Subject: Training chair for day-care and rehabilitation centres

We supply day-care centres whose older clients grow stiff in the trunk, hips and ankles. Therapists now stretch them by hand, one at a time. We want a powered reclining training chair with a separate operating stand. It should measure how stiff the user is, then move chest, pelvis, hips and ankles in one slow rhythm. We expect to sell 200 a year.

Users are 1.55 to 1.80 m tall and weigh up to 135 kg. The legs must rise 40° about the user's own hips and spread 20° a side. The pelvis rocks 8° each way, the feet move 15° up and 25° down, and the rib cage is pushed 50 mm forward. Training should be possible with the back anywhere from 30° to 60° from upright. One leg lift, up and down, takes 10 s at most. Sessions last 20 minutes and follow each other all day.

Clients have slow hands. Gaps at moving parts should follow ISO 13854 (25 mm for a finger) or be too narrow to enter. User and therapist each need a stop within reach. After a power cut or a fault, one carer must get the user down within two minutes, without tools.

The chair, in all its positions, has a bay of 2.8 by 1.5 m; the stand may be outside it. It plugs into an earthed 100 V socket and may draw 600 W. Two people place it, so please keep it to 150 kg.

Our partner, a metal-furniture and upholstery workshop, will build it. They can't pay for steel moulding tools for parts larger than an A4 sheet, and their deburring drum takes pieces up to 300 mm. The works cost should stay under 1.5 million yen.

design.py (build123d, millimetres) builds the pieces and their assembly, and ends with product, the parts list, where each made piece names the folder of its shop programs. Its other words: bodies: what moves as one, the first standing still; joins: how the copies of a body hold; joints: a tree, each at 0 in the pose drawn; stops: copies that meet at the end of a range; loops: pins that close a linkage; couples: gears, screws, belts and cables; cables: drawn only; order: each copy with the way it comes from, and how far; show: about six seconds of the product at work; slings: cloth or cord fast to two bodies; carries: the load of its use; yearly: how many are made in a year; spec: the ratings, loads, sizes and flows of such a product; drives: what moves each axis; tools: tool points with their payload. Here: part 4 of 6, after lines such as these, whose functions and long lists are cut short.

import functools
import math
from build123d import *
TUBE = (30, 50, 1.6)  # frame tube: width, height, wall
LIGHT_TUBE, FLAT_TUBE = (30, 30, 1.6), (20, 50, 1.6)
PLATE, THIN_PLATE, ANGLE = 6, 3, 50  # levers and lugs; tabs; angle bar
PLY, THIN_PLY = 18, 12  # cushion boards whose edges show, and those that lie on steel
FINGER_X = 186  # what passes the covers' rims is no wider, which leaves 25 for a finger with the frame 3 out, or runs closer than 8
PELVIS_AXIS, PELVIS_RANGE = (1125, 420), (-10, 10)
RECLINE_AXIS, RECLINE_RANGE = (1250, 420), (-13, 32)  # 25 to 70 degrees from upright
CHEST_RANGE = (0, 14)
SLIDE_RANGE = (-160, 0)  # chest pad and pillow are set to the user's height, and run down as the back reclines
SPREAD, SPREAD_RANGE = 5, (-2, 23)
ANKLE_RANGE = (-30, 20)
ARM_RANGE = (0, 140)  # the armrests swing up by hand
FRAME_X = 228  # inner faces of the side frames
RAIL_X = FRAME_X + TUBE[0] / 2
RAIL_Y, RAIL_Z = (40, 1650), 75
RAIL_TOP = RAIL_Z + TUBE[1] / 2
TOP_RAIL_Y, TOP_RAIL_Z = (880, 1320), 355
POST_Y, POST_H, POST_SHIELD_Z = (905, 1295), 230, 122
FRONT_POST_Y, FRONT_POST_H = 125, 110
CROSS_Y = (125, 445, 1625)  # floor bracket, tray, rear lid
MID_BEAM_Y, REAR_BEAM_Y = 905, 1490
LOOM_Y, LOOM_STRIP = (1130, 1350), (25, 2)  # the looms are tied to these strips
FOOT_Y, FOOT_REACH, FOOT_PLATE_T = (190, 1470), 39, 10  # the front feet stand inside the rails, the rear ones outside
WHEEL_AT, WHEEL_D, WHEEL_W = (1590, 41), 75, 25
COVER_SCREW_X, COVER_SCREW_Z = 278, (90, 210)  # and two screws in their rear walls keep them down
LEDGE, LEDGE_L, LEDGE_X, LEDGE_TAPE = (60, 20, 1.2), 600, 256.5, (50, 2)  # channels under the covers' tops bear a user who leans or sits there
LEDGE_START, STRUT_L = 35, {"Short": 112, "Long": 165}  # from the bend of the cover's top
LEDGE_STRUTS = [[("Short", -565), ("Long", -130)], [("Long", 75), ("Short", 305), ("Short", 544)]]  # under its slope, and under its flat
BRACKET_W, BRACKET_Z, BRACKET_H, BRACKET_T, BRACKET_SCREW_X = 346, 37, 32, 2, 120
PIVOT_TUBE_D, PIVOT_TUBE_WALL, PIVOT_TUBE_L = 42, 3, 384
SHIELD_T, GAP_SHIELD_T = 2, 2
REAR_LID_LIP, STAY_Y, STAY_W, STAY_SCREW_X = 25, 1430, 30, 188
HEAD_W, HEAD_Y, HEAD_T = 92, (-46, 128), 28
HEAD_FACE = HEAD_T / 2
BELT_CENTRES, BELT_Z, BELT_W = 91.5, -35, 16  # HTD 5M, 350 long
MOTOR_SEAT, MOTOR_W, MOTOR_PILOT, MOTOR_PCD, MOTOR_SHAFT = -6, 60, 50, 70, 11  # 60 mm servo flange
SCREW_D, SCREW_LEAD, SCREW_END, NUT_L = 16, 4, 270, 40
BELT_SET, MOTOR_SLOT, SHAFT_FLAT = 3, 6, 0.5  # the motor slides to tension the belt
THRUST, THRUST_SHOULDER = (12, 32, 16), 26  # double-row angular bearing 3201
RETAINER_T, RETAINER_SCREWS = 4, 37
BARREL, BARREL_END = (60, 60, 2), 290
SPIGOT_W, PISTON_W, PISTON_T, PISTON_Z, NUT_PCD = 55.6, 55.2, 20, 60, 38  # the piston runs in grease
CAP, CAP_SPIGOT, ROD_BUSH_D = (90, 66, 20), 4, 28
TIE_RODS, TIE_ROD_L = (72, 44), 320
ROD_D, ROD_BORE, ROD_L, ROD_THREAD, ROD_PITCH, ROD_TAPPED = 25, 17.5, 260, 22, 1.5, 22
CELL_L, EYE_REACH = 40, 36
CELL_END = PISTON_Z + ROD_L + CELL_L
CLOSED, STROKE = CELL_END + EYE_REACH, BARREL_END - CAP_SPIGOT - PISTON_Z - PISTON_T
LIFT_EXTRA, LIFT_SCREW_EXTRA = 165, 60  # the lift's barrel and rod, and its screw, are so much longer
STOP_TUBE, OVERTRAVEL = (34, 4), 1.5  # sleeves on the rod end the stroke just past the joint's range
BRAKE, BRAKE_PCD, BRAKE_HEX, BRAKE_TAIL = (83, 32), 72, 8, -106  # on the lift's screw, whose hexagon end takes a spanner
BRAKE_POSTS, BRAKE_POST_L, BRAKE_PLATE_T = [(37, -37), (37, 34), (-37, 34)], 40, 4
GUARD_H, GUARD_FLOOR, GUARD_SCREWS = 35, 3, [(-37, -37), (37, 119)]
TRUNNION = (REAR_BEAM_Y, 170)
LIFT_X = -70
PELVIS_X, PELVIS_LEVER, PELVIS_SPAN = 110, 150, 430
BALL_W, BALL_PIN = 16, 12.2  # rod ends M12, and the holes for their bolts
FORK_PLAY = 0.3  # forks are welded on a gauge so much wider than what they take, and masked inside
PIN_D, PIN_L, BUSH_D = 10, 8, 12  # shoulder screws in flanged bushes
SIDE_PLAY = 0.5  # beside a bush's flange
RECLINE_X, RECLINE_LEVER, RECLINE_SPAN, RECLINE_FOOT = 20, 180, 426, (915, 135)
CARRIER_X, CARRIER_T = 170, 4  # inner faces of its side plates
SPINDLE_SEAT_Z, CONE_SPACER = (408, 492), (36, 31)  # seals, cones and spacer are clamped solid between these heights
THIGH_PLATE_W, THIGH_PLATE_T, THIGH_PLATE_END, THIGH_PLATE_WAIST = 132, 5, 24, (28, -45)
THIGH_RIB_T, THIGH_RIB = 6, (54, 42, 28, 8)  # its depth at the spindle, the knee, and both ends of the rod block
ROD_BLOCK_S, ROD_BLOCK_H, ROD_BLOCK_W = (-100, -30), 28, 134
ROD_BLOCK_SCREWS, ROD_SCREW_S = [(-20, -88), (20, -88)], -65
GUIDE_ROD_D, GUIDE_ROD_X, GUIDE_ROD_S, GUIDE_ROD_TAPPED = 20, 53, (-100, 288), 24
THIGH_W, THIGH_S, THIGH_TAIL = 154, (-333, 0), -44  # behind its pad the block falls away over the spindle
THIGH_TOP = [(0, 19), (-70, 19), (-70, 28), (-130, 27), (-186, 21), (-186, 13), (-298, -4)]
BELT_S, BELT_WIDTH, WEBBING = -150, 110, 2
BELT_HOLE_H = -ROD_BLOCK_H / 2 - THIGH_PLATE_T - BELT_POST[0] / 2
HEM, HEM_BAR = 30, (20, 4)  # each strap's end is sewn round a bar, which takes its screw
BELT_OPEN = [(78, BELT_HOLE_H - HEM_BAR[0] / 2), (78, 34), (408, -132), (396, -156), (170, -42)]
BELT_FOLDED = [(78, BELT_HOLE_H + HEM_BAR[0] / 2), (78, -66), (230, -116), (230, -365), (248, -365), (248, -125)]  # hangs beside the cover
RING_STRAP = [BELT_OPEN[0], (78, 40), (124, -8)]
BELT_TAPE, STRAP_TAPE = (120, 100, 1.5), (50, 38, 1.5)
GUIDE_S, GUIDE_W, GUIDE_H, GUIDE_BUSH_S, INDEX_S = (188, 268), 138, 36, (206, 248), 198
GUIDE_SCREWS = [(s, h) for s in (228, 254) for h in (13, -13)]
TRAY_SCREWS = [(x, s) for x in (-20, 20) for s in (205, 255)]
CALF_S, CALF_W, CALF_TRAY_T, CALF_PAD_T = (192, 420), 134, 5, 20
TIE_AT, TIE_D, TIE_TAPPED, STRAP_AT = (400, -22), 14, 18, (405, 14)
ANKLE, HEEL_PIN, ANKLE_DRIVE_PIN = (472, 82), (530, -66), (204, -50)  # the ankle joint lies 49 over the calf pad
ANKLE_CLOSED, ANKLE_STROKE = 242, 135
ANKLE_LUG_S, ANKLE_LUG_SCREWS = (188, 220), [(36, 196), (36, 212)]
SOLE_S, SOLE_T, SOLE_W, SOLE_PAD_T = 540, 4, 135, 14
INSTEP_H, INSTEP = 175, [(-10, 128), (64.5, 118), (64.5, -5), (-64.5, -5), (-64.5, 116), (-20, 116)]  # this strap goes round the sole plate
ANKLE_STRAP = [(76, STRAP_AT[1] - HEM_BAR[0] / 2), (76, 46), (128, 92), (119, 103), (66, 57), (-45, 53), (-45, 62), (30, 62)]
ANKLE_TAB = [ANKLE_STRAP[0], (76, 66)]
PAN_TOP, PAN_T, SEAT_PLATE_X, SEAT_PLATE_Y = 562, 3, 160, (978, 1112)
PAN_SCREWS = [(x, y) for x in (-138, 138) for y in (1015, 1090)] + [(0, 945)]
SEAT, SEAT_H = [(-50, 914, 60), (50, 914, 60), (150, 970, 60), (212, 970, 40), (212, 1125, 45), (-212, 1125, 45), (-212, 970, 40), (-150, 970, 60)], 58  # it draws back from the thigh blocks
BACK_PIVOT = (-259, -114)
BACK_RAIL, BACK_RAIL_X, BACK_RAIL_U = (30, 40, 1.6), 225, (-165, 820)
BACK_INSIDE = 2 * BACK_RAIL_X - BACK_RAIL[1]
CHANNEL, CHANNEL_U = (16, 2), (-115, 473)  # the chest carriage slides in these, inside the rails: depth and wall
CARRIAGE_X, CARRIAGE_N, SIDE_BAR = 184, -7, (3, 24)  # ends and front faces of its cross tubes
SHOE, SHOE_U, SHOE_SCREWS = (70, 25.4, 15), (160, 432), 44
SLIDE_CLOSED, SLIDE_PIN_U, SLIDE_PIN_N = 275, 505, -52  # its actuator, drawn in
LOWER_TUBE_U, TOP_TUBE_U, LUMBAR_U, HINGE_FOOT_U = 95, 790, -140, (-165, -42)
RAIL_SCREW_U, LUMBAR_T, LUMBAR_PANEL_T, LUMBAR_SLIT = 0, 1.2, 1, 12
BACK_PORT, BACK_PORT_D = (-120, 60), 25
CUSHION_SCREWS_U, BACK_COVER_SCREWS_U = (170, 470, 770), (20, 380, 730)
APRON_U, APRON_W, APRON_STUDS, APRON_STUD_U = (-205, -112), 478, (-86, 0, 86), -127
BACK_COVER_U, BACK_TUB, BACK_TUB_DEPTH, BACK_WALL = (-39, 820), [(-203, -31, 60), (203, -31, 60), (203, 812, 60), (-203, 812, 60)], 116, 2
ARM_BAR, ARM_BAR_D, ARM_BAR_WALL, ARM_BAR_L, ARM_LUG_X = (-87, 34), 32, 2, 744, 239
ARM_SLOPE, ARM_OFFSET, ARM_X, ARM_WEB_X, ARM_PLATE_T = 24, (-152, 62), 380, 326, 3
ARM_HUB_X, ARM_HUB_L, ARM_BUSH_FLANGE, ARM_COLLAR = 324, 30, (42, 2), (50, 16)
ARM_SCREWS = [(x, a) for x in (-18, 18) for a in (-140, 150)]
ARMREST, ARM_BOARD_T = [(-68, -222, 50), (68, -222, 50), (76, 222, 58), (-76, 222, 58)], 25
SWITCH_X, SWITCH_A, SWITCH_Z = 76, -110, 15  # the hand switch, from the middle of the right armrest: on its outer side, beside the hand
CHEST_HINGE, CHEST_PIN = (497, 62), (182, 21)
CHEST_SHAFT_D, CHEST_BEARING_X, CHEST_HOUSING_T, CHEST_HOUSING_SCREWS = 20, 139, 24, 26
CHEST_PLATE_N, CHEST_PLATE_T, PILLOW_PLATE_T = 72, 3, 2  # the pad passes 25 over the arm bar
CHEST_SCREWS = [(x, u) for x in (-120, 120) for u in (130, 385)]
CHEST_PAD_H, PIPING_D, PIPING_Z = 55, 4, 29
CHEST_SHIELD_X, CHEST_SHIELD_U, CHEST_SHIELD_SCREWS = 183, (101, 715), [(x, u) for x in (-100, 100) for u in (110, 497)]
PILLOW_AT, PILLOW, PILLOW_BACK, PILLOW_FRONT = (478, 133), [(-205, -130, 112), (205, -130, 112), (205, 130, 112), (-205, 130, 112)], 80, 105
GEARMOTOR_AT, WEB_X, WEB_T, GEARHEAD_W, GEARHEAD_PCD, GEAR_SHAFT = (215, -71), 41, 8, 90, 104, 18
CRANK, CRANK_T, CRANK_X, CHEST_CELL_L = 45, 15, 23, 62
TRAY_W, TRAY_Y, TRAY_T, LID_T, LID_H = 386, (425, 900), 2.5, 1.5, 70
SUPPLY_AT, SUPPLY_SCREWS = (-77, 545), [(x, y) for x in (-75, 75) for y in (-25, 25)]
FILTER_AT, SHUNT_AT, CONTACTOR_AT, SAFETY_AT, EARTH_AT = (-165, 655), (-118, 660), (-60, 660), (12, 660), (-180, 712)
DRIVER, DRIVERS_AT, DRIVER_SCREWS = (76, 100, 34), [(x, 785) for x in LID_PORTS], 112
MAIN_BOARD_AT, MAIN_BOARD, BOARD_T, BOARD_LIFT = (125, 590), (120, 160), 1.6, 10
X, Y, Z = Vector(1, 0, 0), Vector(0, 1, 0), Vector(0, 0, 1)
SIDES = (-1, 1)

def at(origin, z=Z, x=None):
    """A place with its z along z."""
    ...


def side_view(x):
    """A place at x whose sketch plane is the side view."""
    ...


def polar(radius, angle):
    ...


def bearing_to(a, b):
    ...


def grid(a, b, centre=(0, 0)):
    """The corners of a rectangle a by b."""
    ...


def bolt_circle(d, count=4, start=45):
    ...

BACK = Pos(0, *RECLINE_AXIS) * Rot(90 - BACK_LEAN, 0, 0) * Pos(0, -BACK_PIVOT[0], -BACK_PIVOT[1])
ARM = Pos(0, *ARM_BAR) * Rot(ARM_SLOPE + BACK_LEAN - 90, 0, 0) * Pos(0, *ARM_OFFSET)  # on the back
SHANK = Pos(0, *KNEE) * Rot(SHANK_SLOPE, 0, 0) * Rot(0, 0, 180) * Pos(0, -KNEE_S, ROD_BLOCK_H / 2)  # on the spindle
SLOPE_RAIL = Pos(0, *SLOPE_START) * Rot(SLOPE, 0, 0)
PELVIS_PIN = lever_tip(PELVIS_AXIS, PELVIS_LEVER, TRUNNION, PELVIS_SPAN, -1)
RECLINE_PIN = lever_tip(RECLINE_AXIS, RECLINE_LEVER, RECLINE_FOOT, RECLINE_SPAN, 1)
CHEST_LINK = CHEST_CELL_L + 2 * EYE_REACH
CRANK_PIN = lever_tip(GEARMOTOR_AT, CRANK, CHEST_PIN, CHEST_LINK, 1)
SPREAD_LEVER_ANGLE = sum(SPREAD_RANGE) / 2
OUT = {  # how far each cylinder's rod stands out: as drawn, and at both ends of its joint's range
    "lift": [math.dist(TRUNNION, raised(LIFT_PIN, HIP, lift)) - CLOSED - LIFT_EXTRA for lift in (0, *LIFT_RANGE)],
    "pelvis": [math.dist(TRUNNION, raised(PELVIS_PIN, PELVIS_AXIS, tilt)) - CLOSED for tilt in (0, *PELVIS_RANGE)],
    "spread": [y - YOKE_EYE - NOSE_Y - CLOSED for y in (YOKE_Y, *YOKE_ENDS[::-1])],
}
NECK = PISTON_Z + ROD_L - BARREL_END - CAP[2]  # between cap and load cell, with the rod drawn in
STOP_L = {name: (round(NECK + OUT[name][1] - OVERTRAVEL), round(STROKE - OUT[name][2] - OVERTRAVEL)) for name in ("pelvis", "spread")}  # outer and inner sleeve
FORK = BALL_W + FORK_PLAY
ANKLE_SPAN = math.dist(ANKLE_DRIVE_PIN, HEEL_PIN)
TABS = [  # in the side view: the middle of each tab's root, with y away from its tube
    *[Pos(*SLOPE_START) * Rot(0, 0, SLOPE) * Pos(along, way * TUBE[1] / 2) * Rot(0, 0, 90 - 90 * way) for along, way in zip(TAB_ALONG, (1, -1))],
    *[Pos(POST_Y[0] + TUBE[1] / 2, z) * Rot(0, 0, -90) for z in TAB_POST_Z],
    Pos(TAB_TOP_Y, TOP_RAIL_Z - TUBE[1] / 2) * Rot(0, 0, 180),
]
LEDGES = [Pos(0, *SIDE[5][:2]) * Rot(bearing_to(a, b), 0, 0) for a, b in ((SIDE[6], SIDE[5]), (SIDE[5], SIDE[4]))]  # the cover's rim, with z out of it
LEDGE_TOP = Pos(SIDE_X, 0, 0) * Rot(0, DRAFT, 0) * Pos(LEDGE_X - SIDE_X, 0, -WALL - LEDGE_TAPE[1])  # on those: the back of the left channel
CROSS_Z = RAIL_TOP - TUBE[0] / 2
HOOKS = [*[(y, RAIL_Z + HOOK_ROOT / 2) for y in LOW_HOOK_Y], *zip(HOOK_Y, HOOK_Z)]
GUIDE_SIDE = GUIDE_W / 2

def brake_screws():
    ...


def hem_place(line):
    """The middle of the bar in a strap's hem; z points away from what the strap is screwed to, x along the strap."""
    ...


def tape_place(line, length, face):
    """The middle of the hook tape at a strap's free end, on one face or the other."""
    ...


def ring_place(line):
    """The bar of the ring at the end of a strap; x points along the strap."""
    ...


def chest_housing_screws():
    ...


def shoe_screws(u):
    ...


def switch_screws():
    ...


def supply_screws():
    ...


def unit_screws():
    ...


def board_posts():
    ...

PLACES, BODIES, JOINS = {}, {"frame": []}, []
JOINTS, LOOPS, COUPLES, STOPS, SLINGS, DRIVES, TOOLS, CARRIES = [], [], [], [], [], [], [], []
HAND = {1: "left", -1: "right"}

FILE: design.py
class Bench:
    """A group of copies that is built up in its own frame."""

    def __init__(self, name, body, frame=Location()):
        self.name, self.body, self.frame, self.steps, self.copies = name, body, frame, [], []

    def point(self, *p):
        return [round(v, 3) for v in (self.frame * Pos(*p)).position]

    def way(self, v):
        return [round(c, 5) for c in (self.frame * Pos(v)).position - self.frame.position]

    def lay(self, piece, place=Location(), body=None):
        PLACES.setdefault(piece, []).append(self.frame * place)
        copy = f"{piece}-{len(PLACES[piece])}"
        BODIES.setdefault(body or self.body, []).append(copy)
        self.copies.append(copy)
        return copy

    def step(self, copies, way=None, travel=60, **more):
        """way is where the copies come from, or a list of moves that lead out of their place."""
        route = {"path": [self.way(move) for move in way]} if isinstance(way, list) else {"from": self.way(way), "travel": travel} if way else {}
        self.steps.append({"put": copies, **route, **more})

    def put(self, piece, place=Location(), way=None, travel=60, body=None, **joins):
        """One copy; weld=[...], glue=[...] and so on name what it is joined to."""
        copy = self.lay(piece, place, body)
        self.step([copy], way, travel)
        JOINS.extend([copy, other, kind] for kind, others in joins.items() for other in others)
        return copy

    def fasten(self, piece, places, travel=30, body=None):
        """Screws, nuts and the like, which come in along their own z."""
        return [self.put(piece, place, (place * Pos(Z)).position - place.position, travel, body) for place in places]

    def rivet_nuts(self, hosts, places, grip, d=5):
        """Sets a nut in each host, grip below the place of a screw's head; gives those places."""
        for host, place in zip(hosts, places):
            self.put(f"Rivet nut M{d}", place * Pos(0, 0, -grip), (place * Pos(Z)).position - place.position, 2.4 * d, crimp=[host])  # the setting tool upsets it behind the wall
        return places

    def take(self, group, way=None, travel=100, **more):
        self.steps.append({"group": group.name, "steps": group.steps})
        self.copies += group.copies
        self.step([f"@{group.name}"], way, travel, **more)


def joint(name, kind, on, moves, place, axis, span=None, **more):
    JOINTS.append({"name": name, "type": kind, "on": on, "moves": moves, "at": list(place), "axis": list(axis), **({"range": list(span)} if span else {}), **more})


def along_x(x, y, z):
    """For a tube that lies across, with its narrow side up."""
    return at((x, y, z), X, Z)


def plate_at(x, thickness, side):
    """A side-view plate whose inner face is x from the middle."""
    return side_view(x if side > 0 else -x - thickness)


def aimed(x, start, end):
    """z runs from start to end, both given in the side view; x stays x."""
    return at((x, *start), (0, end[0] - start[0], end[1] - start[1]), X)


def pivot_tube(bench, axis):
    return bench.put("Pivot tube", at((-PIVOT_TUBE_L / 2, *axis), X))


def pivot_hubs(bench, tube, axis):
    for side in SIDES:
        place = at((side * PIVOT_TUBE_L / 2, *axis), X * side, -Z)
        bench.put("Pivot hub", place, X * side, 20, weld=[tube])


def lever_pair(bench, piece, tube, x, axis, pin):
    for side in SIDES:
        place = Pos(x, 0, 0) * plate_at(FORK / 2, PLATE, side) * Pos(*axis) * Rot(0, 0, bearing_to(axis, pin))
        bench.put(piece, place, X * side, PIVOT_TUBE_L, weld=[tube])


def pin_rod_end(bench, x, pin, side, body, way_out=()):
    """Bolt and lock nut through a pair of levers and the ball between them."""
    reach = side * (FORK / 2 + PLATE)
    bench.put("Cap screw M12x45", at((x + reach, *pin), X * side), [X * side * 46, *way_out], body=body)
    bench.fasten("Lock nut M12", [at((x - reach, *pin), X * -side)], 18, body)


def pin_actuator(bench, pin, body):
    """Shoulder screw and nut through a small actuator's eye and its lug."""
    bench.fasten("Shoulder screw 10x8", [at((-PIN_L / 2, *pin), -X)], 22, body)
    bench.fasten("Thin nut M8", [at((PIN_L / 2 + PLATE, *pin), X)], 10, body)


def rod_end(bench, place, ball_body, body=None):
    """A rod end with its lock nut, screwed into a load cell."""
    way = (place * Pos(Z)).position - place.position
    end = Bench(f"rod end {len(PLACES.get('Rod end', [])) + 1}", body or bench.body, bench.frame * place)
    end.step([end.lay("Rod end"), end.lay("Rod end ball", Rot(0, 90, 0), ball_body)])
    end.put("Thin nut M12", Pos(0, 0, -EYE_REACH), -Z, 25)
    bench.take(end, way, 20)


def cylinder(name, frame, body, motor):
    """An electric cylinder as drawn; gives its bench and its motor's two copies. Push rod, load cell and set screws go in with thread lock."""
    rod, screw, rotor = f"{name} rod", f"{name} screw", f"{name} motor"
    lift, (out, least, most) = name == "lift", OUT[name]
    extra, nut_z = LIFT_EXTRA * lift, PISTON_Z + out
    unit = Bench(f"{name} cylinder", body, frame)
    unit.put("Cylinder head")
    seat = Pos(0, 0, HEAD_FACE - THRUST[2])
    unit.step([unit.lay("Thrust bearing outer ring", seat), unit.lay("Thrust bearing inner ring", seat, screw)], Z, 20)
    unit.put("Bearing retainer", Pos(0, 0, HEAD_FACE), Z, 10)
    unit.fasten("Cap screw M5x12", [Pos(x, y, HEAD_FACE + RETAINER_T) for x, y in grid(RETAINER_SCREWS, RETAINER_SCREWS)], 15)

    ram = Bench(f"{name} ram", rod, frame)
    spindle, nut = ram.lay("Lift screw" if lift else "Ball screw", body=screw), ram.lay("Lift ball nut" if lift else "Ball nut", Pos(0, 0, nut_z))
    ram.step([spindle, nut])
    piston = ram.put("Piston", Pos(0, 0, nut_z), Z, SCREW_END)
    ram.fasten("Cap screw M5x25", [at((x, y, nut_z - 10), -Z) for x, y in bolt_circle(NUT_PCD)], 26)
    ram.put("Lift push rod" if lift else "Push rod", Pos(0, 0, nut_z), Z, SCREW_END)
    if not lift:
        inner = ram.put(f"{name.title()} inner stop", Pos(0, 0, nut_z + PISTON_T), Z, ROD_L, glue=[piston])
    unit.take(ram, Z, 130)
    unit.put("Lift barrel" if lift else "Cylinder barrel", Pos(0, 0, HEAD_FACE), Z, CELL_END + extra + out)
    unit.fasten("Lift tie rod M6" if lift else "Tie rod M6", [Pos(x, y, TIE_ROD_L + extra) for x, y in grid(*TIE_RODS)], 20)
    cap = Bench(f"{name} cap", body, frame * Pos(0, 0, BARREL_END + extra))
    end = cap.put("Cylinder cap")
    cap.put("Rod bush", Location(), Z, 25, press=[end])
    unit.take(cap, Z, out + 50)
    unit.fasten("Lock nut M6", [Pos(x, y, BARREL_END + extra + CAP[2]) for x, y in grid(*TIE_RODS)], 12)
    if lift:  # the ends of the track's slots stop it
        stroke = (least - OVERTRAVEL - out, most + OVERTRAVEL - out)
    else:
        outer = unit.put(f"{name.title()} outer stop", Pos(0, 0, nut_z + ROD_L - STOP_L[name][0]), Z, ROD_L, rod)
        stroke = (STOP_L[name][0] - NECK - out, STROKE - STOP_L[name][1] - out)
        STOPS.extend({"joint": f"{name} stroke", "at": limit, "between": [stop, end]} for limit, stop in zip(stroke, (outer, inner)))
    unit.put("Load cell", Pos(0, 0, nut_z + ROD_L + extra), Z, 20, rod, glue=[] if lift else [outer])

    drive = Bench(f"{name} motor", body, frame * Pos(0, BELT_CENTRES, 0))
    case, shaft = drive.lay(f"{motor}", Pos(0, 0, MOTOR_SEAT)), drive.lay(f"{motor} shaft", Pos(0, 0, MOTOR_SEAT), rotor)
    drive.step([case, shaft])
    hub_up = Pos(0, 0, BELT_Z + BELT_W) * Rot(180, 0, 0)
    small = drive.put("Motor pulley", hub_up, -Z, 30, rotor)
    drive.fasten("Set screw M5x5", [hub_up * at((MOTOR_SHAFT / 2 - SHAFT_FLAT + 5, 0, -5), X)], 8, rotor)
    unit.take(drive, Z, 60)
    unit.fasten("Button screw M5x16", [at((x, BELT_CENTRES + y, -HEAD_FACE), -Z) for x, y in bolt_circle(MOTOR_PCD)], 17)
    unit.put("Pulley spacer", Pos(0, 0, BELT_Z + BELT_W), -Z, 110, screw)
    unit.put("Pulley key", Pos(0, 0, BELT_Z + BELT_W / 2), -X, 10, screw)
    belt = unit.lay("Timing belt", Pos(0, 0, BELT_Z + 0.5))
    unit.step([belt], in_place="wound")  # it is looped slack over the small pulley; the large one has no flanges, and is pushed into it
    large = unit.put("Screw pulley", Pos(0, 0, BELT_Z), -Z, 90, screw)
    unit.fasten("Screw lock nut", [at((0, 0, BELT_Z), -Z)], 75, screw)  # clamps pulley, spacer and bearing, and stands clear for a spanner
    unit.put("Belt guard", Pos(0, 0, -HEAD_FACE) * Rot(0, 180, 0), -Z, 95)
    unit.fasten("Cap screw M5x12", [at((x, y, -HEAD_FACE - GUARD_FLOOR), -Z) for x, y in GUARD_SCREWS], 45)
    if lift:  # the brake holds the screw itself, whatever becomes of the belt
        under = -HEAD_FACE - BRAKE_POST_L - BRAKE_PLATE_T
        unit.fasten("Standoff M5x40", [at((x, y, -HEAD_FACE), -Z) for x, y in BRAKE_POSTS], 45)
        unit.put("Brake plate", Pos(0, 0, under), -Z, 55)
        unit.fasten("Cap screw M5x12", [at((x, y, under), -Z) for x, y in BRAKE_POSTS], 14)
        unit.step([unit.lay("Screw brake", Pos(0, 0, under)), unit.lay("Screw brake disc", Pos(0, 0, under), screw)], -Z, 55)
        unit.fasten("Cap screw M4x40", [at((x, y, under - BRAKE[1]), -Z) for x, y in brake_screws()], 42)

    axis = unit.way(Z)
    joint(f"{name} stroke", "slide", body, rod, unit.point(0, 0, nut_z), axis, stroke)
    joint(screw, "hinge", body, screw, unit.point(0, 0, 0), axis)
    joint(rotor, "hinge", body, rotor, unit.point(0, BELT_CENTRES, 0), axis)
    COUPLES.append({"follows": screw, "drive": f"{name} stroke", "ratio": -360 / SCREW_LEAD, "between": [spindle, nut], "unit": True})
    COUPLES.append({"follows": rotor, "drive": screw, "between": [small, large], "belt": belt})
    return unit, [case, shaft]

def build_base():
    base = Bench("base frame", "frame")
    across = [along_x(-FRAME_X, y, CROSS_Z) for y in CROSS_Y[:2]] + [at((FRAME_X, CROSS_Y[2], CROSS_Z), -X, Z)]
    sides, tubes, brackets, stays, ends, ledges, tabs = {}, {}, {}, [], [], [], {side: [] for side in SIDES}
    for side in SIDES:
        half = Bench(f"{HAND[side]} side frame", "frame")
        x, inward = side * RAIL_X, X * -side
        rail = half.put("Floor rail", at((x, RAIL_Y[0], RAIL_Z), Y, inward))
        front = half.put("Front post", at((x, FRONT_POST_Y, RAIL_TOP), Z, inward), Z, weld=[rail])
        posts = [half.put("Post", at((x, y, RAIL_TOP), Z, inward), Z, weld=[rail]) for y in POST_Y]
        top = half.put("Top rail", at((x, TOP_RAIL_Y[0], TOP_RAIL_Z), Y, inward), Z, weld=posts)
        slope = half.put("Slope rail", SLOPE_RAIL * at((x, 0, 0), Y, X), X * side, weld=[front, posts[0], top])
        half.put("Pivot plate", plate_at(FRAME_X, PLATE, side), Z, weld=[top])
        turn = Rot(0, 0, 90 - 90 * side)
        for y, swing in zip(FOOT_Y, (180, 0)):
            half.put("Foot plate", Pos(x, y, RAIL_Z - TUBE[1] / 2 - FOOT_PLATE_T) * turn * Rot(0, 0, swing), -Z, weld=[rail])
        brackets[side] = half.put("Cover bracket", Pos(0, 0, sum(COVER_SCREW_Z) / 2) * Rot(0, 90 - 90 * side, 0), X * side, weld=[rail])
        half.put("Wheel plate", plate_at(FRAME_X + TUBE[0], FOOT_PLATE_T, side) * Pos(*WHEEL_AT), X * side, weld=[rail])
        for (y, z), host in zip(HOOKS, (rail, rail, rail, slope, top)):
            half.put("Cover hook", Pos(0, y, z) * turn * at((0, THIN_PLATE / 2, 0), -Y, X), X * side, weld=[host])
        for tab, host in zip(TABS, (slope, slope, posts[0], posts[0], top)):
            tabs[side].append(half.put("Track tab", plate_at(FRAME_X, PLATE, side) * tab, inward, weld=[host]))
        for rim, way, struts, hosts in zip(LEDGES, SIDES, LEDGE_STRUTS, ((front, slope), (slope, top, top))):
            legs = [half.put(f"{size} ledge strut", rim * Pos(0, along, 0) * turn * at((0, THIN_PLATE / 2, 0), -Y, X), X * side, weld=[host]) for (size, along), host in zip(struts, hosts)]
            seat = rim * Pos(0, way * (LEDGE_START + LEDGE_L / 2), 0) * turn * LEDGE_TOP
            ledges.append((half.put("Ledge rail", seat, Z, weld=legs), seat))
        stays.append(half.put("Lid stay", Pos(0, STAY_Y, 0) * turn, inward, weld=[rail]))
        for host, end, way in ((rail, (RAIL_Y[0], RAIL_Z), -Y), (rail, (RAIL_Y[1], RAIL_Z), Y), (top, (TOP_RAIL_Y[1], TOP_RAIL_Z), Y), (front, (FRONT_POST_Y, RAIL_TOP + FRONT_POST_H), Z)):
            ends.append((host, at((x, *end), way, X), way))
        sides[side], tubes[side] = (half, rail), [front, slope, slope, *posts, top, top]
    base.take(sides[-1][0])
    ties = [base.put("Cross tube", place, X, weld=[sides[-1][1]]) for place in across]
    mid = base.put("Mid beam", along_x(-FRAME_X, MID_BEAM_Y, RAIL_Z), X, weld=[sides[-1][1]])
    rear = base.put("Rear beam", along_x(-FRAME_X, REAR_BEAM_Y, RAIL_Z), X, weld=[sides[-1][1]])
    base.take(sides[1][0], X)
    JOINS.extend([tie, sides[1][1], "weld"] for tie in (*ties, mid, rear))
    for y in LOOM_Y:
        base.put("Loom strip", Pos(0, y, RAIL_TOP), [Z * 5, X * 520], weld=[rail for _, rail in sides.values()])
    base.put("Recline lug", side_view(RECLINE_X - PLATE / 2) * Pos(*RECLINE_FOOT), Z, weld=[mid])
    lugs = {(x, side): base.put("Trunnion lug", Pos(x, 0, 0) * plate_at(HEAD_W / 2 + SIDE_PLAY + 1, PLATE, side) * Pos(*TRUNNION), Z, weld=[rear]) for x in (LIFT_X, PELVIS_X) for side in SIDES}
    for host, place, way in ends:
        base.put("Rail plug", place, way, 15, press=[host])
    for rail, seat in ledges:
        base.put("Ledge tape", seat, Z, 10, glue=[rail])
    return base, lugs, tubes, [*ties, mid], stays, brackets, tabs


def build_tray():
    tray = Bench("electrics", "frame", Pos(0, 0, RAIL_TOP))
    tray.put("Electrics tray")
    tray.put("Power supply", Pos(*SUPPLY_AT, TRAY_T), Z)
    tray.fasten("Button screw M4x8", [at((x, y, 0), -Z) for x, y in supply_screws()])
    tray.put("Mains filter", Pos(*FILTER_AT, TRAY_T), Z)
    tray.put("Shunt regulator", Pos(*SHUNT_AT, TRAY_T), Z)
    tray.put("Contactor", Pos(*CONTACTOR_AT, TRAY_T), Z)
    tray.put("Safety relay", Pos(*SAFETY_AT, TRAY_T), Z)
    for centre in DRIVERS_AT:
        tray.put("Servo driver", Pos(*centre, TRAY_T), Z)
    tray.fasten("Tapping screw 4.2x9.5", [Pos(x, y, TRAY_T + 2) for x, y in unit_screws()], 50)
    tray.put("Earth terminal", Pos(*EARTH_AT, TRAY_T), Z)
    tray.fasten("Button screw M4x8", [Pos(*EARTH_AT, TRAY_T + 1)])
    tray.fasten("Nut M4", [at((*EARTH_AT, 0), -Z)], 8)
    posts = board_posts()
    tray.fasten("Standoff M3x10", [Pos(x, y, TRAY_T) for x, y in posts])
    tray.fasten("Nut M3", [at((x, y, 0), -Z) for x, y in posts], 8)
    tray.put("Main board", Pos(*MAIN_BOARD_AT, TRAY_T + BOARD_LIFT), Z)
    tray.fasten("Button screw M3x6", [Pos(x, y, TRAY_T + BOARD_LIFT + BOARD_T) for x, y in posts])
    return tray


def build_seat():
    seat = Bench("seat", "seat")
    tube = pivot_tube(seat, PELVIS_AXIS)
    lever_pair(seat, "Pelvis lever", tube, PELVIS_X, PELVIS_AXIS, PELVIS_PIN)
    plates = [seat.put("Seat side", plate_at(SEAT_PLATE_X, CARRIER_T, side), X * side, weld=[tube]) for side in SIDES]
    pivot_hubs(seat, tube, PELVIS_AXIS)
    seat.put("Seat pan", Pos(0, 0, PAN_TOP - PAN_T), Z, weld=plates)
    cover = upholster(seat, "Seat", "Seat cover", Pos(0, 0, PAN_TOP), THIN_PLY)
    seat.fasten("Tapping screw 4.8x13", [at((x, y, PAN_TOP - PAN_T), -Z) for x, y in PAN_SCREWS], 18)
    CARRIES.append({"on": [cover], "newtons": 1350})  # the whole user, while getting in
    TOOLS.append({"on": cover, "at": [0, (SEAT[0][1] + SEAT[4][1]) / 2, PAN_TOP + SEAT_H - 5], "payload_kg": 55})  # with chest pad and calves, 135 kg
    return seat


def upholster(bench, name, cover, place, rise):
    """Board, foam and vinyl cover; rise is how far foam and cover are drawn above the board's back."""
    cushion = Bench(f"{name.lower()} cushion {len(PLACES.get(cover, [])) + 1}", bench.body, bench.frame * place)
    board = cushion.put(f"{name} board")
    foam = cushion.put(f"{name} foam", Pos(0, 0, rise), Z, glue=[board])
    skin = cushion.put(cover, Pos(0, 0, rise), Z, 70, glue=[foam])  # its hem is also stapled to the board
    bench.take(cushion, (place * Pos(Z)).position - place.position, 30)
    return skin


def build_armrest(side, stop):
    """It swings up out of the way for getting in, and lifts off a hand that is under it."""
    arm = Bench(f"{HAND[side]} armrest", f"{HAND[side]} armrest", BACK)
    seat, rest = at((side * ARM_HUB_X, *ARM_BAR), X * side), ARM * Pos(side * ARM_X, 0, 0)
    hub = arm.put("Arm hub", seat)
    web = arm.put("Arm web", ARM * plate_at(ARM_WEB_X, PLATE, side), X * side, weld=[hub])
    plate = arm.put("Arm plate", rest * (Pos(0, 0, -ARM_PLATE_T) if side > 0 else Rot(0, 180, 0)), Z, weld=[web])
    arm.put("Arm bush", seat, X * -side, 35, press=[hub])
    cover = upholster(arm, "Armrest", "Armrest cover", rest, ARM_BOARD_T)
    arm.fasten("Tapping screw 4.8x16", [rest * at((x, a, -ARM_PLATE_T), -Z) for x, a in ARM_SCREWS], 18)
    if side < 0:
        bracket = arm.put("Switch bracket", rest, (rest * Pos(-Z)).position - rest.position)
        arm.fasten("Tapping screw 4.8x16", [rest * at((x, a, -BRACKET_T), -Z) for x, a in switch_screws()], 18)
        arm.put("Hand switch", rest * at((-SWITCH_X, SWITCH_A, SWITCH_Z), -X, -Y), -X, magnet=[bracket])
    CARRIES.append({"on": [cover], "newtons": 300})
    joint(arm.body, "hinge", "back", arm.body, arm.point(side * ARM_HUB_X, *ARM_BAR), -X, ARM_RANGE, holds_by="hand")
    STOPS.extend({"joint": arm.body, "at": end, "between": [plate, stop]} for end in ARM_RANGE)
    return arm


def build_chest_carriage():
    """Carries the chest drive: gearmotor, crank, and a link of two rod ends with a load cell between them."""
    carriage, n = Bench("chest carriage", "chest carriage", BACK), CARRIAGE_N - FLAT_TUBE[0] / 2
    lower = carriage.put("Lower tube", along_x(-CARRIAGE_X, LOWER_TUBE_U, n))
    web = carriage.put("Gearmotor web", side_view(WEB_X), Y, weld=[lower])
    hinge = carriage.put("Hinge tube", along_x(-CARRIAGE_X, CHEST_HINGE[0], n), Y, weld=[web])
    for side in SIDES:
        carriage.put("Side bar", plate_at(CARRIAGE_X, SIDE_BAR[0], side), X * side, weld=[lower, hinge])
    carriage.put("Lumbar panel", Pos(0, 0, CARRIAGE_N - FLAT_TUBE[0] - LUMBAR_PANEL_T), -Z, 20, weld=[lower])
    carriage.put("Slide lug", side_view(PIN_L / 2 + PLATE) * Pos(SLIDE_PIN_U, SLIDE_PIN_N) * Rot(0, 180, 0), -Z, weld=[hinge])
    flange, turn = side_view(WEB_X + WEB_T) * Pos(*GEARMOTOR_AT), Rot(0, 0, bearing_to(GEARMOTOR_AT, CRANK_PIN))
    motor = [carriage.lay("Chest gearmotor", flange), carriage.lay("Chest gearmotor shaft", flange * turn, "chest crank")]
    carriage.step(motor, [X * 30, Z * -120])
    carriage.fasten("Cap screw M8x20", [flange * Pos(a, b, 12) for a, b in bolt_circle(GEARHEAD_PCD)], 21)
    crank = side_view(CRANK_X) * Pos(*GEARMOTOR_AT) * turn
    carriage.put("Crank", crank, -X, 20, "chest crank")
    carriage.fasten("Set screw M8x10", [crank * at((-GEAR_SHAFT / 2 - 10, 0, CRANK_T / 2), -X)], 14, "chest crank")
    screws = carriage.rivet_nuts([lower, hinge] * 2, [Pos(x, u, CARRIAGE_N + SHIELD_T) for x, u in CHEST_SHIELD_SCREWS], SHIELD_T)
    carriage.put("Chest shield", Pos(0, 0, CARRIAGE_N), Z, 30)
    carriage.fasten("Button screw M5x12", screws, 13)
    return carriage, motor


def build_chest_pad():
    chest = Bench("chest", "chest pad", BACK)
    shaft = chest.put("Chest shaft", at((0, *CHEST_HINGE), X))
    ribs = [chest.put("Chest rib", plate_at(FORK / 2, PLATE, side), X * side, 180, weld=[shaft]) for side in SIDES]
    chest.put("Chest plate", Pos(0, 0, CHEST_PLATE_N), Z, weld=ribs)
    plate = chest.put("Pillow plate", Pos(0, CHEST_HINGE[0], PILLOW_AT[1] - PILLOW_PLATE_T), Z, weld=ribs)
    for side in SIDES:
        seat = at((side * CHEST_BEARING_X, *CHEST_HINGE), X * side, Y * side)
        chest.put("Chest housing", seat * Pos(0, 0, 9 - CHEST_HOUSING_T), X * side, body="chest carriage")
        chest.step([chest.lay("Hinge bearing outer ring", seat, "chest carriage"), chest.lay("Hinge bearing inner ring", seat)], X * side, 35)
        chest.put("Hinge cap", seat * Pos(0, 0, 9), X * side, 25)
    cover = upholster(chest, "Chest", "Chest cover", Pos(0, 0, CHEST_PLATE_N + CHEST_PLATE_T), 0)
    chest.put("Chest piping", Pos(0, 0, CHEST_PLATE_N + CHEST_PLATE_T + PIPING_Z), Z, 40, sew=[cover])
    chest.fasten("Tapping screw 4.8x13", [at((x, u, CHEST_PLATE_N), -Z) for x, u in CHEST_SCREWS], 18)
    chest.put("Pillow", Pos(0, *PILLOW_AT) * Pos(0, 0, PILLOW_BACK), Z, glue=[plate])  # on hook-and-loop tape
    link = Bench("chest link", "chest link", BACK * aimed(0, CRANK_PIN, CHEST_PIN) * Pos(0, 0, CHEST_LINK / 2))
    link.put("Chest load cell")
    rod_end(link, Pos(0, 0, CHEST_LINK / 2), "chest pad")
    rod_end(link, Rot(180, 0, 0) * Pos(0, 0, CHEST_LINK / 2), "chest crank")
    chest.take(link, -Z, 50)
    pin_rod_end(chest, 0, CHEST_PIN, -1, "chest pad")
    return chest, cover


def build_back():
    back, (depth, _, wall) = Bench("back", "back", BACK), BACK_RAIL
    n = -depth / 2
    tube = pivot_tube(back, BACK_PIVOT)
    back.put("Recline lever", BACK.inverse() * side_view(RECLINE_X - PLATE / 2) * Pos(*RECLINE_AXIS) * Rot(0, 0, bearing_to(RECLINE_AXIS, RECLINE_PIN)), X, 220, weld=[tube])
    plates = [back.put("Hinge plate", plate_at(FINGER_X - PLATE, PLATE, side), X * side, weld=[tube]) for side in SIDES]
    pivot_hubs(back, tube, BACK_PIVOT)
    rails = []
    for side, plate in zip(SIDES, plates):
        foot = back.put("Hinge foot", Pos(0, 0, -depth - PLATE / 2) * Rot(0, 90 - 90 * side, 0) * Pos(0, 0, -PLATE / 2), X * side, weld=[plate])
        rails.append(back.put("Back rail", at((side * BACK_RAIL_X, BACK_RAIL_U[0], n), Y, Z), Z, weld=[foot]))
        back.put("Slide channel", at((side * BACK_INSIDE / 2, CHANNEL_U[0], n), Y, Z * -side), Z, weld=[rails[-1], foot])
    lumbar = back.put("Lumbar tube", along_x(-BACK_INSIDE / 2, LUMBAR_U, -FLAT_TUBE[0] / 2), Z, weld=rails)
    top = back.put("Back cross tube", along_x(-BACK_INSIDE / 2, TOP_TUBE_U, CARRIAGE_N - FLAT_TUBE[0] / 2), Z, weld=rails)
    pins = [(SLIDE_PIN_U + along, SLIDE_PIN_N) for along in (SLIDE_CLOSED, 0)]
    back.put("Slide lug", side_view(PIN_L / 2) * Pos(*pins[0]), -Z, weld=[top])
    lugs = [back.put("Arm bar lug", plate_at(ARM_LUG_X - PLATE, PLATE, side) * Pos(*ARM_BAR), Z, weld=[rail]) for side, rail in zip(SIDES, rails)]
    bar = back.put("Arm bar", at((-ARM_BAR_L / 2, *ARM_BAR), X), X, ARM_BAR_L, weld=lugs)
    stop = ARM_HUB_X - ARM_BUSH_FLANGE[1] - PLATE
    stops = [back.put("Arm stop", ARM * plate_at(stop, PLATE, side) * Pos(-ARM_OFFSET[0], -ARM_OFFSET[1]), X * side, weld=[bar]) for side in SIDES]
    for side, rail, stop in zip(SIDES, rails, stops):
        for u, way in zip(BACK_RAIL_U, (-Y, Y)):
            back.put("Back rail plug", at((side * BACK_RAIL_X, u, n), way, Z), way, 15, press=[rail])
        back.take(build_armrest(side, stop), X * side, 60)
        collar = at((side * (ARM_HUB_X + ARM_HUB_L + FORK_PLAY), *ARM_BAR), X * side, -Y)
        back.put("Arm collar", collar, X * side, 25)
        back.fasten("Set screw M8x10", [collar * at((ARM_BAR_D / 2 + 9.99, 0, ARM_COLLAR[1] / 2), X)], 14)
        back.put("Tube plug", at((side * ARM_BAR_L / 2, *ARM_BAR), X * side), X * side, 15, press=[bar])
    screws = back.rivet_nuts(rails + [lumbar] * 3, [Pos(x, APRON_STUD_U, LUMBAR_T) for x in (-BACK_RAIL_X, BACK_RAIL_X, *APRON_STUDS)], LUMBAR_T)
    screws += back.rivet_nuts(rails, [Pos(side * BACK_RAIL_X, RAIL_SCREW_U, 0) for side in SIDES], 0)
    back.put("Lumbar apron", Location(), Z, 10)
    back.fasten("Button screw M5x12", screws, 13)

    # the carriage goes in from behind, and its shoes are slid down the channels to it
    carriage, motor = build_chest_carriage()
    back.take(carriage, -Z, 120)
    for side in SIDES:
        for u in SHOE_U:
            shoe = plate_at(CARRIAGE_X + SIDE_BAR[0], SHOE[2], side) * Pos(u, n)
            back.put("Slide shoe", shoe, [Y * (CHANNEL_U[1] + SHOE[0] - u), Z * 60], body=carriage.body)
            for screw in shoe_screws(u):
                back.put("Tapping screw 4.8x16", at((side * CARRIAGE_X, *screw), X * -side), [X * -side * 20, Y * (u - screw[0]), Z * -130], body=carriage.body)
    aim = aimed(0, *pins)
    actuator = [back.lay("Slide actuator", aim, "slide actuator"), back.lay("Slide actuator rod", aim * Pos(0, 0, SLIDE_CLOSED), "slide rod")]
    back.step(actuator, -Z, 60)
    for pin, owner in zip(pins, (back.body, carriage.body)):
        pin_actuator(back, pin, owner)
    upholster(back, "Back", "Back cushion cover", Location(), PLY)
    back.fasten("Tapping screw 4.8x16", [at((side * BACK_RAIL_X, u, -wall), -Z) for side in SIDES for u in CUSHION_SCREWS_U], 50)

    chest, cover = build_chest_pad()
    along_link = Vector(0, *polar(1, bearing_to(CRANK_PIN, CHEST_PIN)))
    back.take(chest, [along_link * 12, Z * 30, along_link * 70, Z * 100])
    back.fasten("Cap screw M6x16", [at((x, CHEST_HINGE[0] + u, CARRIAGE_N - FLAT_TUBE[2]), -Z) for x, u in chest_housing_screws()], 50, carriage.body)
    back.put("Crank spacer", at((BALL_W / 2, *CRANK_PIN), X), -Z, 40, "chest crank")
    back.fasten("Crank pin", [at((-BALL_W / 2, *CRANK_PIN), -X)], 46, "chest crank")
    screws = back.rivet_nuts(rails * 3, [at((side * BACK_RAIL_X, u, -depth - BACK_WALL), -Z) for u in BACK_COVER_SCREWS_U for side in SIDES], BACK_WALL)
    tub = back.put("Back cover", Pos(0, 0, -depth) * Rot(0, 180, 0), -Z, 130)
    back.put("Back grommet", at((*BACK_PORT, BACK_WALL - depth - BACK_TUB_DEPTH), -Z), -Z, 10, snap=[tub])
    back.fasten("Button screw M5x12", screws, 13)

    joint("recline", "hinge", "frame", "back", (0, *RECLINE_AXIS), -X, RECLINE_RANGE)
    joint("chest slide", "slide", "back", carriage.body, back.point(0, *pins[1]), back.way(Y), SLIDE_RANGE, after={"recline": 14})
    joint("slide actuator", "hinge", "back", "slide actuator", back.point(0, *pins[0]), X)
    joint("slide stroke", "slide", "slide actuator", "slide rod", back.point(0, *pins[1]), back.way(Y), SLIDE_RANGE, after={"recline": 14})
    LOOPS.append({"between": ["slide rod", carriage.body], "at": back.point(0, *pins[1]), "axis": [1, 0, 0]})
    joint("chest", "hinge", carriage.body, "chest pad", back.point(0, *CHEST_HINGE), -X, CHEST_RANGE)
    joint("chest crank", "hinge", carriage.body, "chest crank", back.point(0, *GEARMOTOR_AT), X)
    joint("chest link", "hinge", "chest crank", "chest link", back.point(0, *CRANK_PIN), X)
    LOOPS.append({"between": ["chest link", "chest pad"], "at": back.point(0, *CHEST_PIN), "axis": [1, 0, 0]})
    DRIVES.append({"joint": "chest slide", "by": actuator, "rated": 800, "peak": 800, "speed": 14, "brake": True})  # its screw locks itself
    DRIVES.append({"joint": "chest", "by": motor, "rated": 190, "peak": 280, "speed": 5.5, "brake": True})
    TOOLS.append({"on": cover, "at": back.point(0, 240, CHEST_PLATE_N + CHEST_PLATE_T + CHEST_PAD_H), "payload_kg": 50})
    return back


def build_boot(side, shank_frame):
    """The part of a leg support that slides: guide block, side plates, sole and ankle drive."""
    hand, outer = HAND[side], -side
    body, sole_body = f"{hand} boot", f"{hand} sole"
    boot = Bench(body, body, shank_frame)
    block = boot.put("Guide block")
    for x in SIDES:
        for s, way in zip(GUIDE_BUSH_S, (-Y, Y)):
            boot.put("Guide bush", at((x * GUIDE_ROD_X, s, 0), Y), way, 50, press=[block])
    boot.put("Ankle lug", at((PIN_L / 2, ANKLE_LUG_S[0], -GUIDE_H / 2), Y, X), -Z)
    boot.fasten("Cap screw M6x16", [at((x, s, -GUIDE_H / 2 - PLATE), -Z) for x, s in ANKLE_LUG_SCREWS], 18)
    tray = boot.put("Calf tray", Pos(0, 0, GUIDE_H / 2), Z)
    boot.fasten("Countersunk screw M6x16", [Pos(x, s, GUIDE_H / 2 + CALF_TRAY_T) for x, s in TRAY_SCREWS], 18)
    calf = boot.put("Calf pad", Pos(0, 0, GUIDE_H / 2 + CALF_TRAY_T), Z, glue=[tray])  # on hook-and-loop tape

    sole, face = Bench(sole_body, sole_body, shank_frame), at((0, SOLE_S, 0), -Y, X)
    plate = sole.put("Sole plate", face)
    sole.put("Heel lever", side_view(PIN_L / 2), -Z, 120, weld=[plate])
    sole.put("Foot liner", face, -Y, 140, glue=[plate])
    instep = Bench(f"{hand} instep strap", sole_body, shank_frame * face * Pos(0, INSTEP_H, 0) * Rot(0, 0, 90 - 90 * outer))
    strap = instep.put("Instep strap")
    instep.put("Strap hook tape", tape_place(INSTEP[::-1], STRAP_TAPE[0], -1), Y, 50, sew=[strap])
    ring_on(instep, strap, "Ankle ring", INSTEP)
    sole.take(instep, Z, 130)
    JOINS.append([strap, plate, "glue"])
    sole.put("Sole pad", at((0, SOLE_S + SOLE_T, 0), Y, -X), Y, glue=[plate])

    plates = {}
    for x in SIDES:
        cheek = Bench(f"{hand} boot plate {x + 2}", body, shank_frame)
        plates[x] = cheek.put("Boot plate", plate_at(GUIDE_SIDE, PLATE, x))
        cheek.put("Pivot bush", at((x * (GUIDE_SIDE - 1), *ANKLE), X * -x), X * -x, 10, press=[plates[x]])
        boot.take(cheek, X * x, 30)
        boot.fasten("Cap screw M5x12", [at((x * (GUIDE_SIDE + PLATE), s, h), X * x) for s, h in GUIDE_SCREWS], 14)
    boot.put("Boot tie", at((0, *TIE_AT), X), -Z)
    boot.fasten("Cap screw M6x16", [at((x * (GUIDE_SIDE + PLATE), *TIE_AT), X * x) for x in SIDES], 18)
    boot.take(sole, Y, 120)
    boot.fasten("Shoulder screw 10x8", [at((x * (SOLE_W / 2 + PIN_L), *ANKLE), X * x) for x in SIDES], 22, sole_body)
    boot.fasten("Thin nut M8", [at((x * (SOLE_W / 2 - SOLE_T), *ANKLE), X * -x) for x in SIDES], 10, sole_body)

    aim, drive_body = aimed(0, ANKLE_DRIVE_PIN, HEEL_PIN), f"{hand} ankle actuator"
    actuator = [boot.lay("Ankle actuator", aim, drive_body), boot.lay("Ankle actuator rod", aim * Pos(0, 0, ANKLE_SPAN), f"{drive_body} rod")]
    boot.step(actuator, -Z, 60)
    for pin, owner in ((ANKLE_DRIVE_PIN, body), (HEEL_PIN, sole_body)):
        pin_actuator(boot, pin, owner)

    for x in SIDES:
        place = Pos(0, STRAP_AT[0], 0) * Rot(0, 0, 90 - 90 * x)
        tab = Bench(f"{hand} ankle strap {x + 2}", body, shank_frame * place)
        if x == outer:
            strap = hemmed(tab, "Ankle strap", "Strap bar", ANKLE_STRAP)
            tab.put("Strap hook tape", tape_place(ANKLE_STRAP, STRAP_TAPE[0], -1), Y, 50, sew=[strap])
        else:
            ring_on(tab, hemmed(tab, "Ankle ring tab", "Strap bar", ANKLE_TAB), "Ankle ring", ANKLE_TAB)
        boot.take(tab, X * x, 30)
        seat = place * hem_place(ANKLE_TAB) * Pos(0, 0, HEM_BAR[1] + WEBBING)
        boot.fasten("Strap washer", [seat], 10)
        boot.fasten("Button screw M5x16", [seat * Pos(0, 0, 1.2)], 18)
        boot.put("Left cheek" if x > 0 else "Right cheek", side_view(x * (GUIDE_SIDE + PLATE)), X * x, 30, glue=[plates[x]])  # on hook-and-loop tape, so that it peels off the screws

    axis, across = boot.way(Y), boot.way(X)
    joint(f"{hand} ankle", "hinge", body, sole_body, boot.point(0, *ANKLE), across, ANKLE_RANGE)
    joint(drive_body, "hinge", body, drive_body, boot.point(0, *ANKLE_DRIVE_PIN), across)
    out = ANKLE_SPAN - ANKLE_CLOSED
    joint(f"{hand} ankle stroke", "slide", drive_body, f"{drive_body} rod", boot.point(0, *HEEL_PIN), boot.way((aim * Pos(Z)).position - aim.position), (-out, ANKLE_STROKE - out))
    LOOPS.append({"between": [f"{drive_body} rod", sole_body], "at": boot.point(0, *HEEL_PIN), "axis": across})
    DRIVES.append({"joint": f"{hand} ankle", "by": actuator, "rated": 35, "peak": 45, "speed": 13, "brake": True})  # its screw locks itself
    TOOLS.append({"on": calf, "at": boot.point(0, CALF_S[0] + 40, GUIDE_H / 2 + CALF_TRAY_T + CALF_PAD_T / 2), "payload_kg": 15})
    return boot, block, axis


def hemmed(bench, strap_piece, bar_piece, line):
    """A strap, with the bar that is slid into its hem."""
    strap = bench.put(strap_piece)
    bench.put(bar_piece, hem_place(line), Y, BELT_WIDTH)
    return strap


def ring_on(bench, strap, ring_piece, line):
    """The ring is threaded on the strap, whose end is then closed to a loop round its bar."""
    ring = bench.lay(ring_piece, ring_place(line))
    bench.step([ring], along=strap)
    JOINS.append([strap, ring, "tie"])  # the loop is stitched shut


def build_thigh(side, frame):
    hand = HAND[side]
    thigh = Bench(f"{hand} thigh", f"{hand} thigh", frame * SHANK)
    plate = thigh.put("Thigh plate")
    upright = SHANK.inverse() * Pos(0, 0, SPINDLE_SEAT_Z[1])
    down = upright.position - (upright * Pos(Z)).position
    spindle = thigh.put("Spindle", upright * Rot(0, 0, lever_turn(side) - side * SPREAD), down, 20, weld=[plate])
    thigh.put("Thigh rib", side_view(-THIGH_RIB_T / 2), down, weld=[plate, spindle])
    for x in SIDES:
        thigh.put("Belt post", at((x * THIGH_W / 2, BELT_S, BELT_HOLE_H), X * x), -Z, 30, weld=[plate])
    block = thigh.put("Rod block", Location(), Z)
    thigh.fasten("Cap screw M6x25", [at((x, s, -ROD_BLOCK_H / 2 - THIGH_PLATE_T), -Z) for x, s in ROD_BLOCK_SCREWS])
    foam = thigh.put("Thigh block", Location(), Z, 130, glue=[plate, block])
    thigh.put("Knee pad", Pos(0, 0, THIGH_TOP[0][1]), Z, glue=[foam])
    thigh.put("Thigh pad", Pos(0, *THIGH_TOP[-2]) * Rot(bearing_to(THIGH_TOP[-1], THIGH_TOP[-2]), 0, 0), Z, glue=[foam])
    rods, collars = {}, {}
    for x in SIDES:
        collars[x] = thigh.put("Rod collar", at((x * GUIDE_ROD_X, ROD_BLOCK_S[1], 0), Y), Y, 45, glue=[foam])
        place = at((x * GUIDE_ROD_X, 0, 0), Y, X * x)
        rods[x] = thigh.put("Index rod" if x == -side else "Guide rod", place, Y, 120)
        thigh.fasten("Cap screw M6x25", [at((x * GUIDE_ROD_X, ROD_SCREW_S, -ROD_BLOCK_H / 2 - THIGH_PLATE_T), -Z)])
    for x in SIDES:
        place = Pos(0, BELT_S, 0) * Rot(0, 0, 90 - 90 * x)
        belt = Bench(f"{hand} belt {x + 2}", thigh.body, thigh.frame * place)
        if x == side:
            ring_on(belt, hemmed(belt, "Ring strap", "Belt bar", RING_STRAP), "Belt ring", RING_STRAP)
        elif side > 0:
            strap = hemmed(belt, "Folded thigh belt", "Belt bar", BELT_FOLDED)
            belt.put("Belt pad", at((BELT_FOLDED[2][0] - WEBBING / 2, 0, BELT_FOLDED[2][1] - 15), -X, -Z), -X, glue=[strap])
            belt.put("Belt hook tape", tape_place(BELT_FOLDED, BELT_TAPE[0], 1), Y, BELT_WIDTH, sew=[strap])
        else:
            strap = hemmed(belt, "Open thigh belt", "Belt bar", BELT_OPEN)
            lie = Pos(BELT_OPEN[1][0], 0, BELT_OPEN[1][1]) * Rot(0, -bearing_to(*BELT_OPEN[1:3]), 0) * Pos(75, 0, WEBBING / 2)
            belt.put("Belt pad", lie, Z, glue=[strap])
            belt.put("Belt hook tape", tape_place(BELT_OPEN, BELT_TAPE[0], -1), Y, BELT_WIDTH, sew=[strap])
        thigh.take(belt, X * x, 20)
        head = place * hem_place(RING_STRAP) * Pos(0, 0, HEM_BAR[1] + WEBBING)
        thigh.fasten("Washer M8", [head], 10)
        thigh.fasten("Belt knob" if x == -side else "Cap screw M8x20", [head * Pos(0, 0, 1.6)], 22)
    return thigh, rods, collars

def lever_turn(side):
    """Which way a spread lever points, from +x."""
    return SPREAD_LEVER_ANGLE if side < 0 else 180 - SPREAD_LEVER_ANGLE
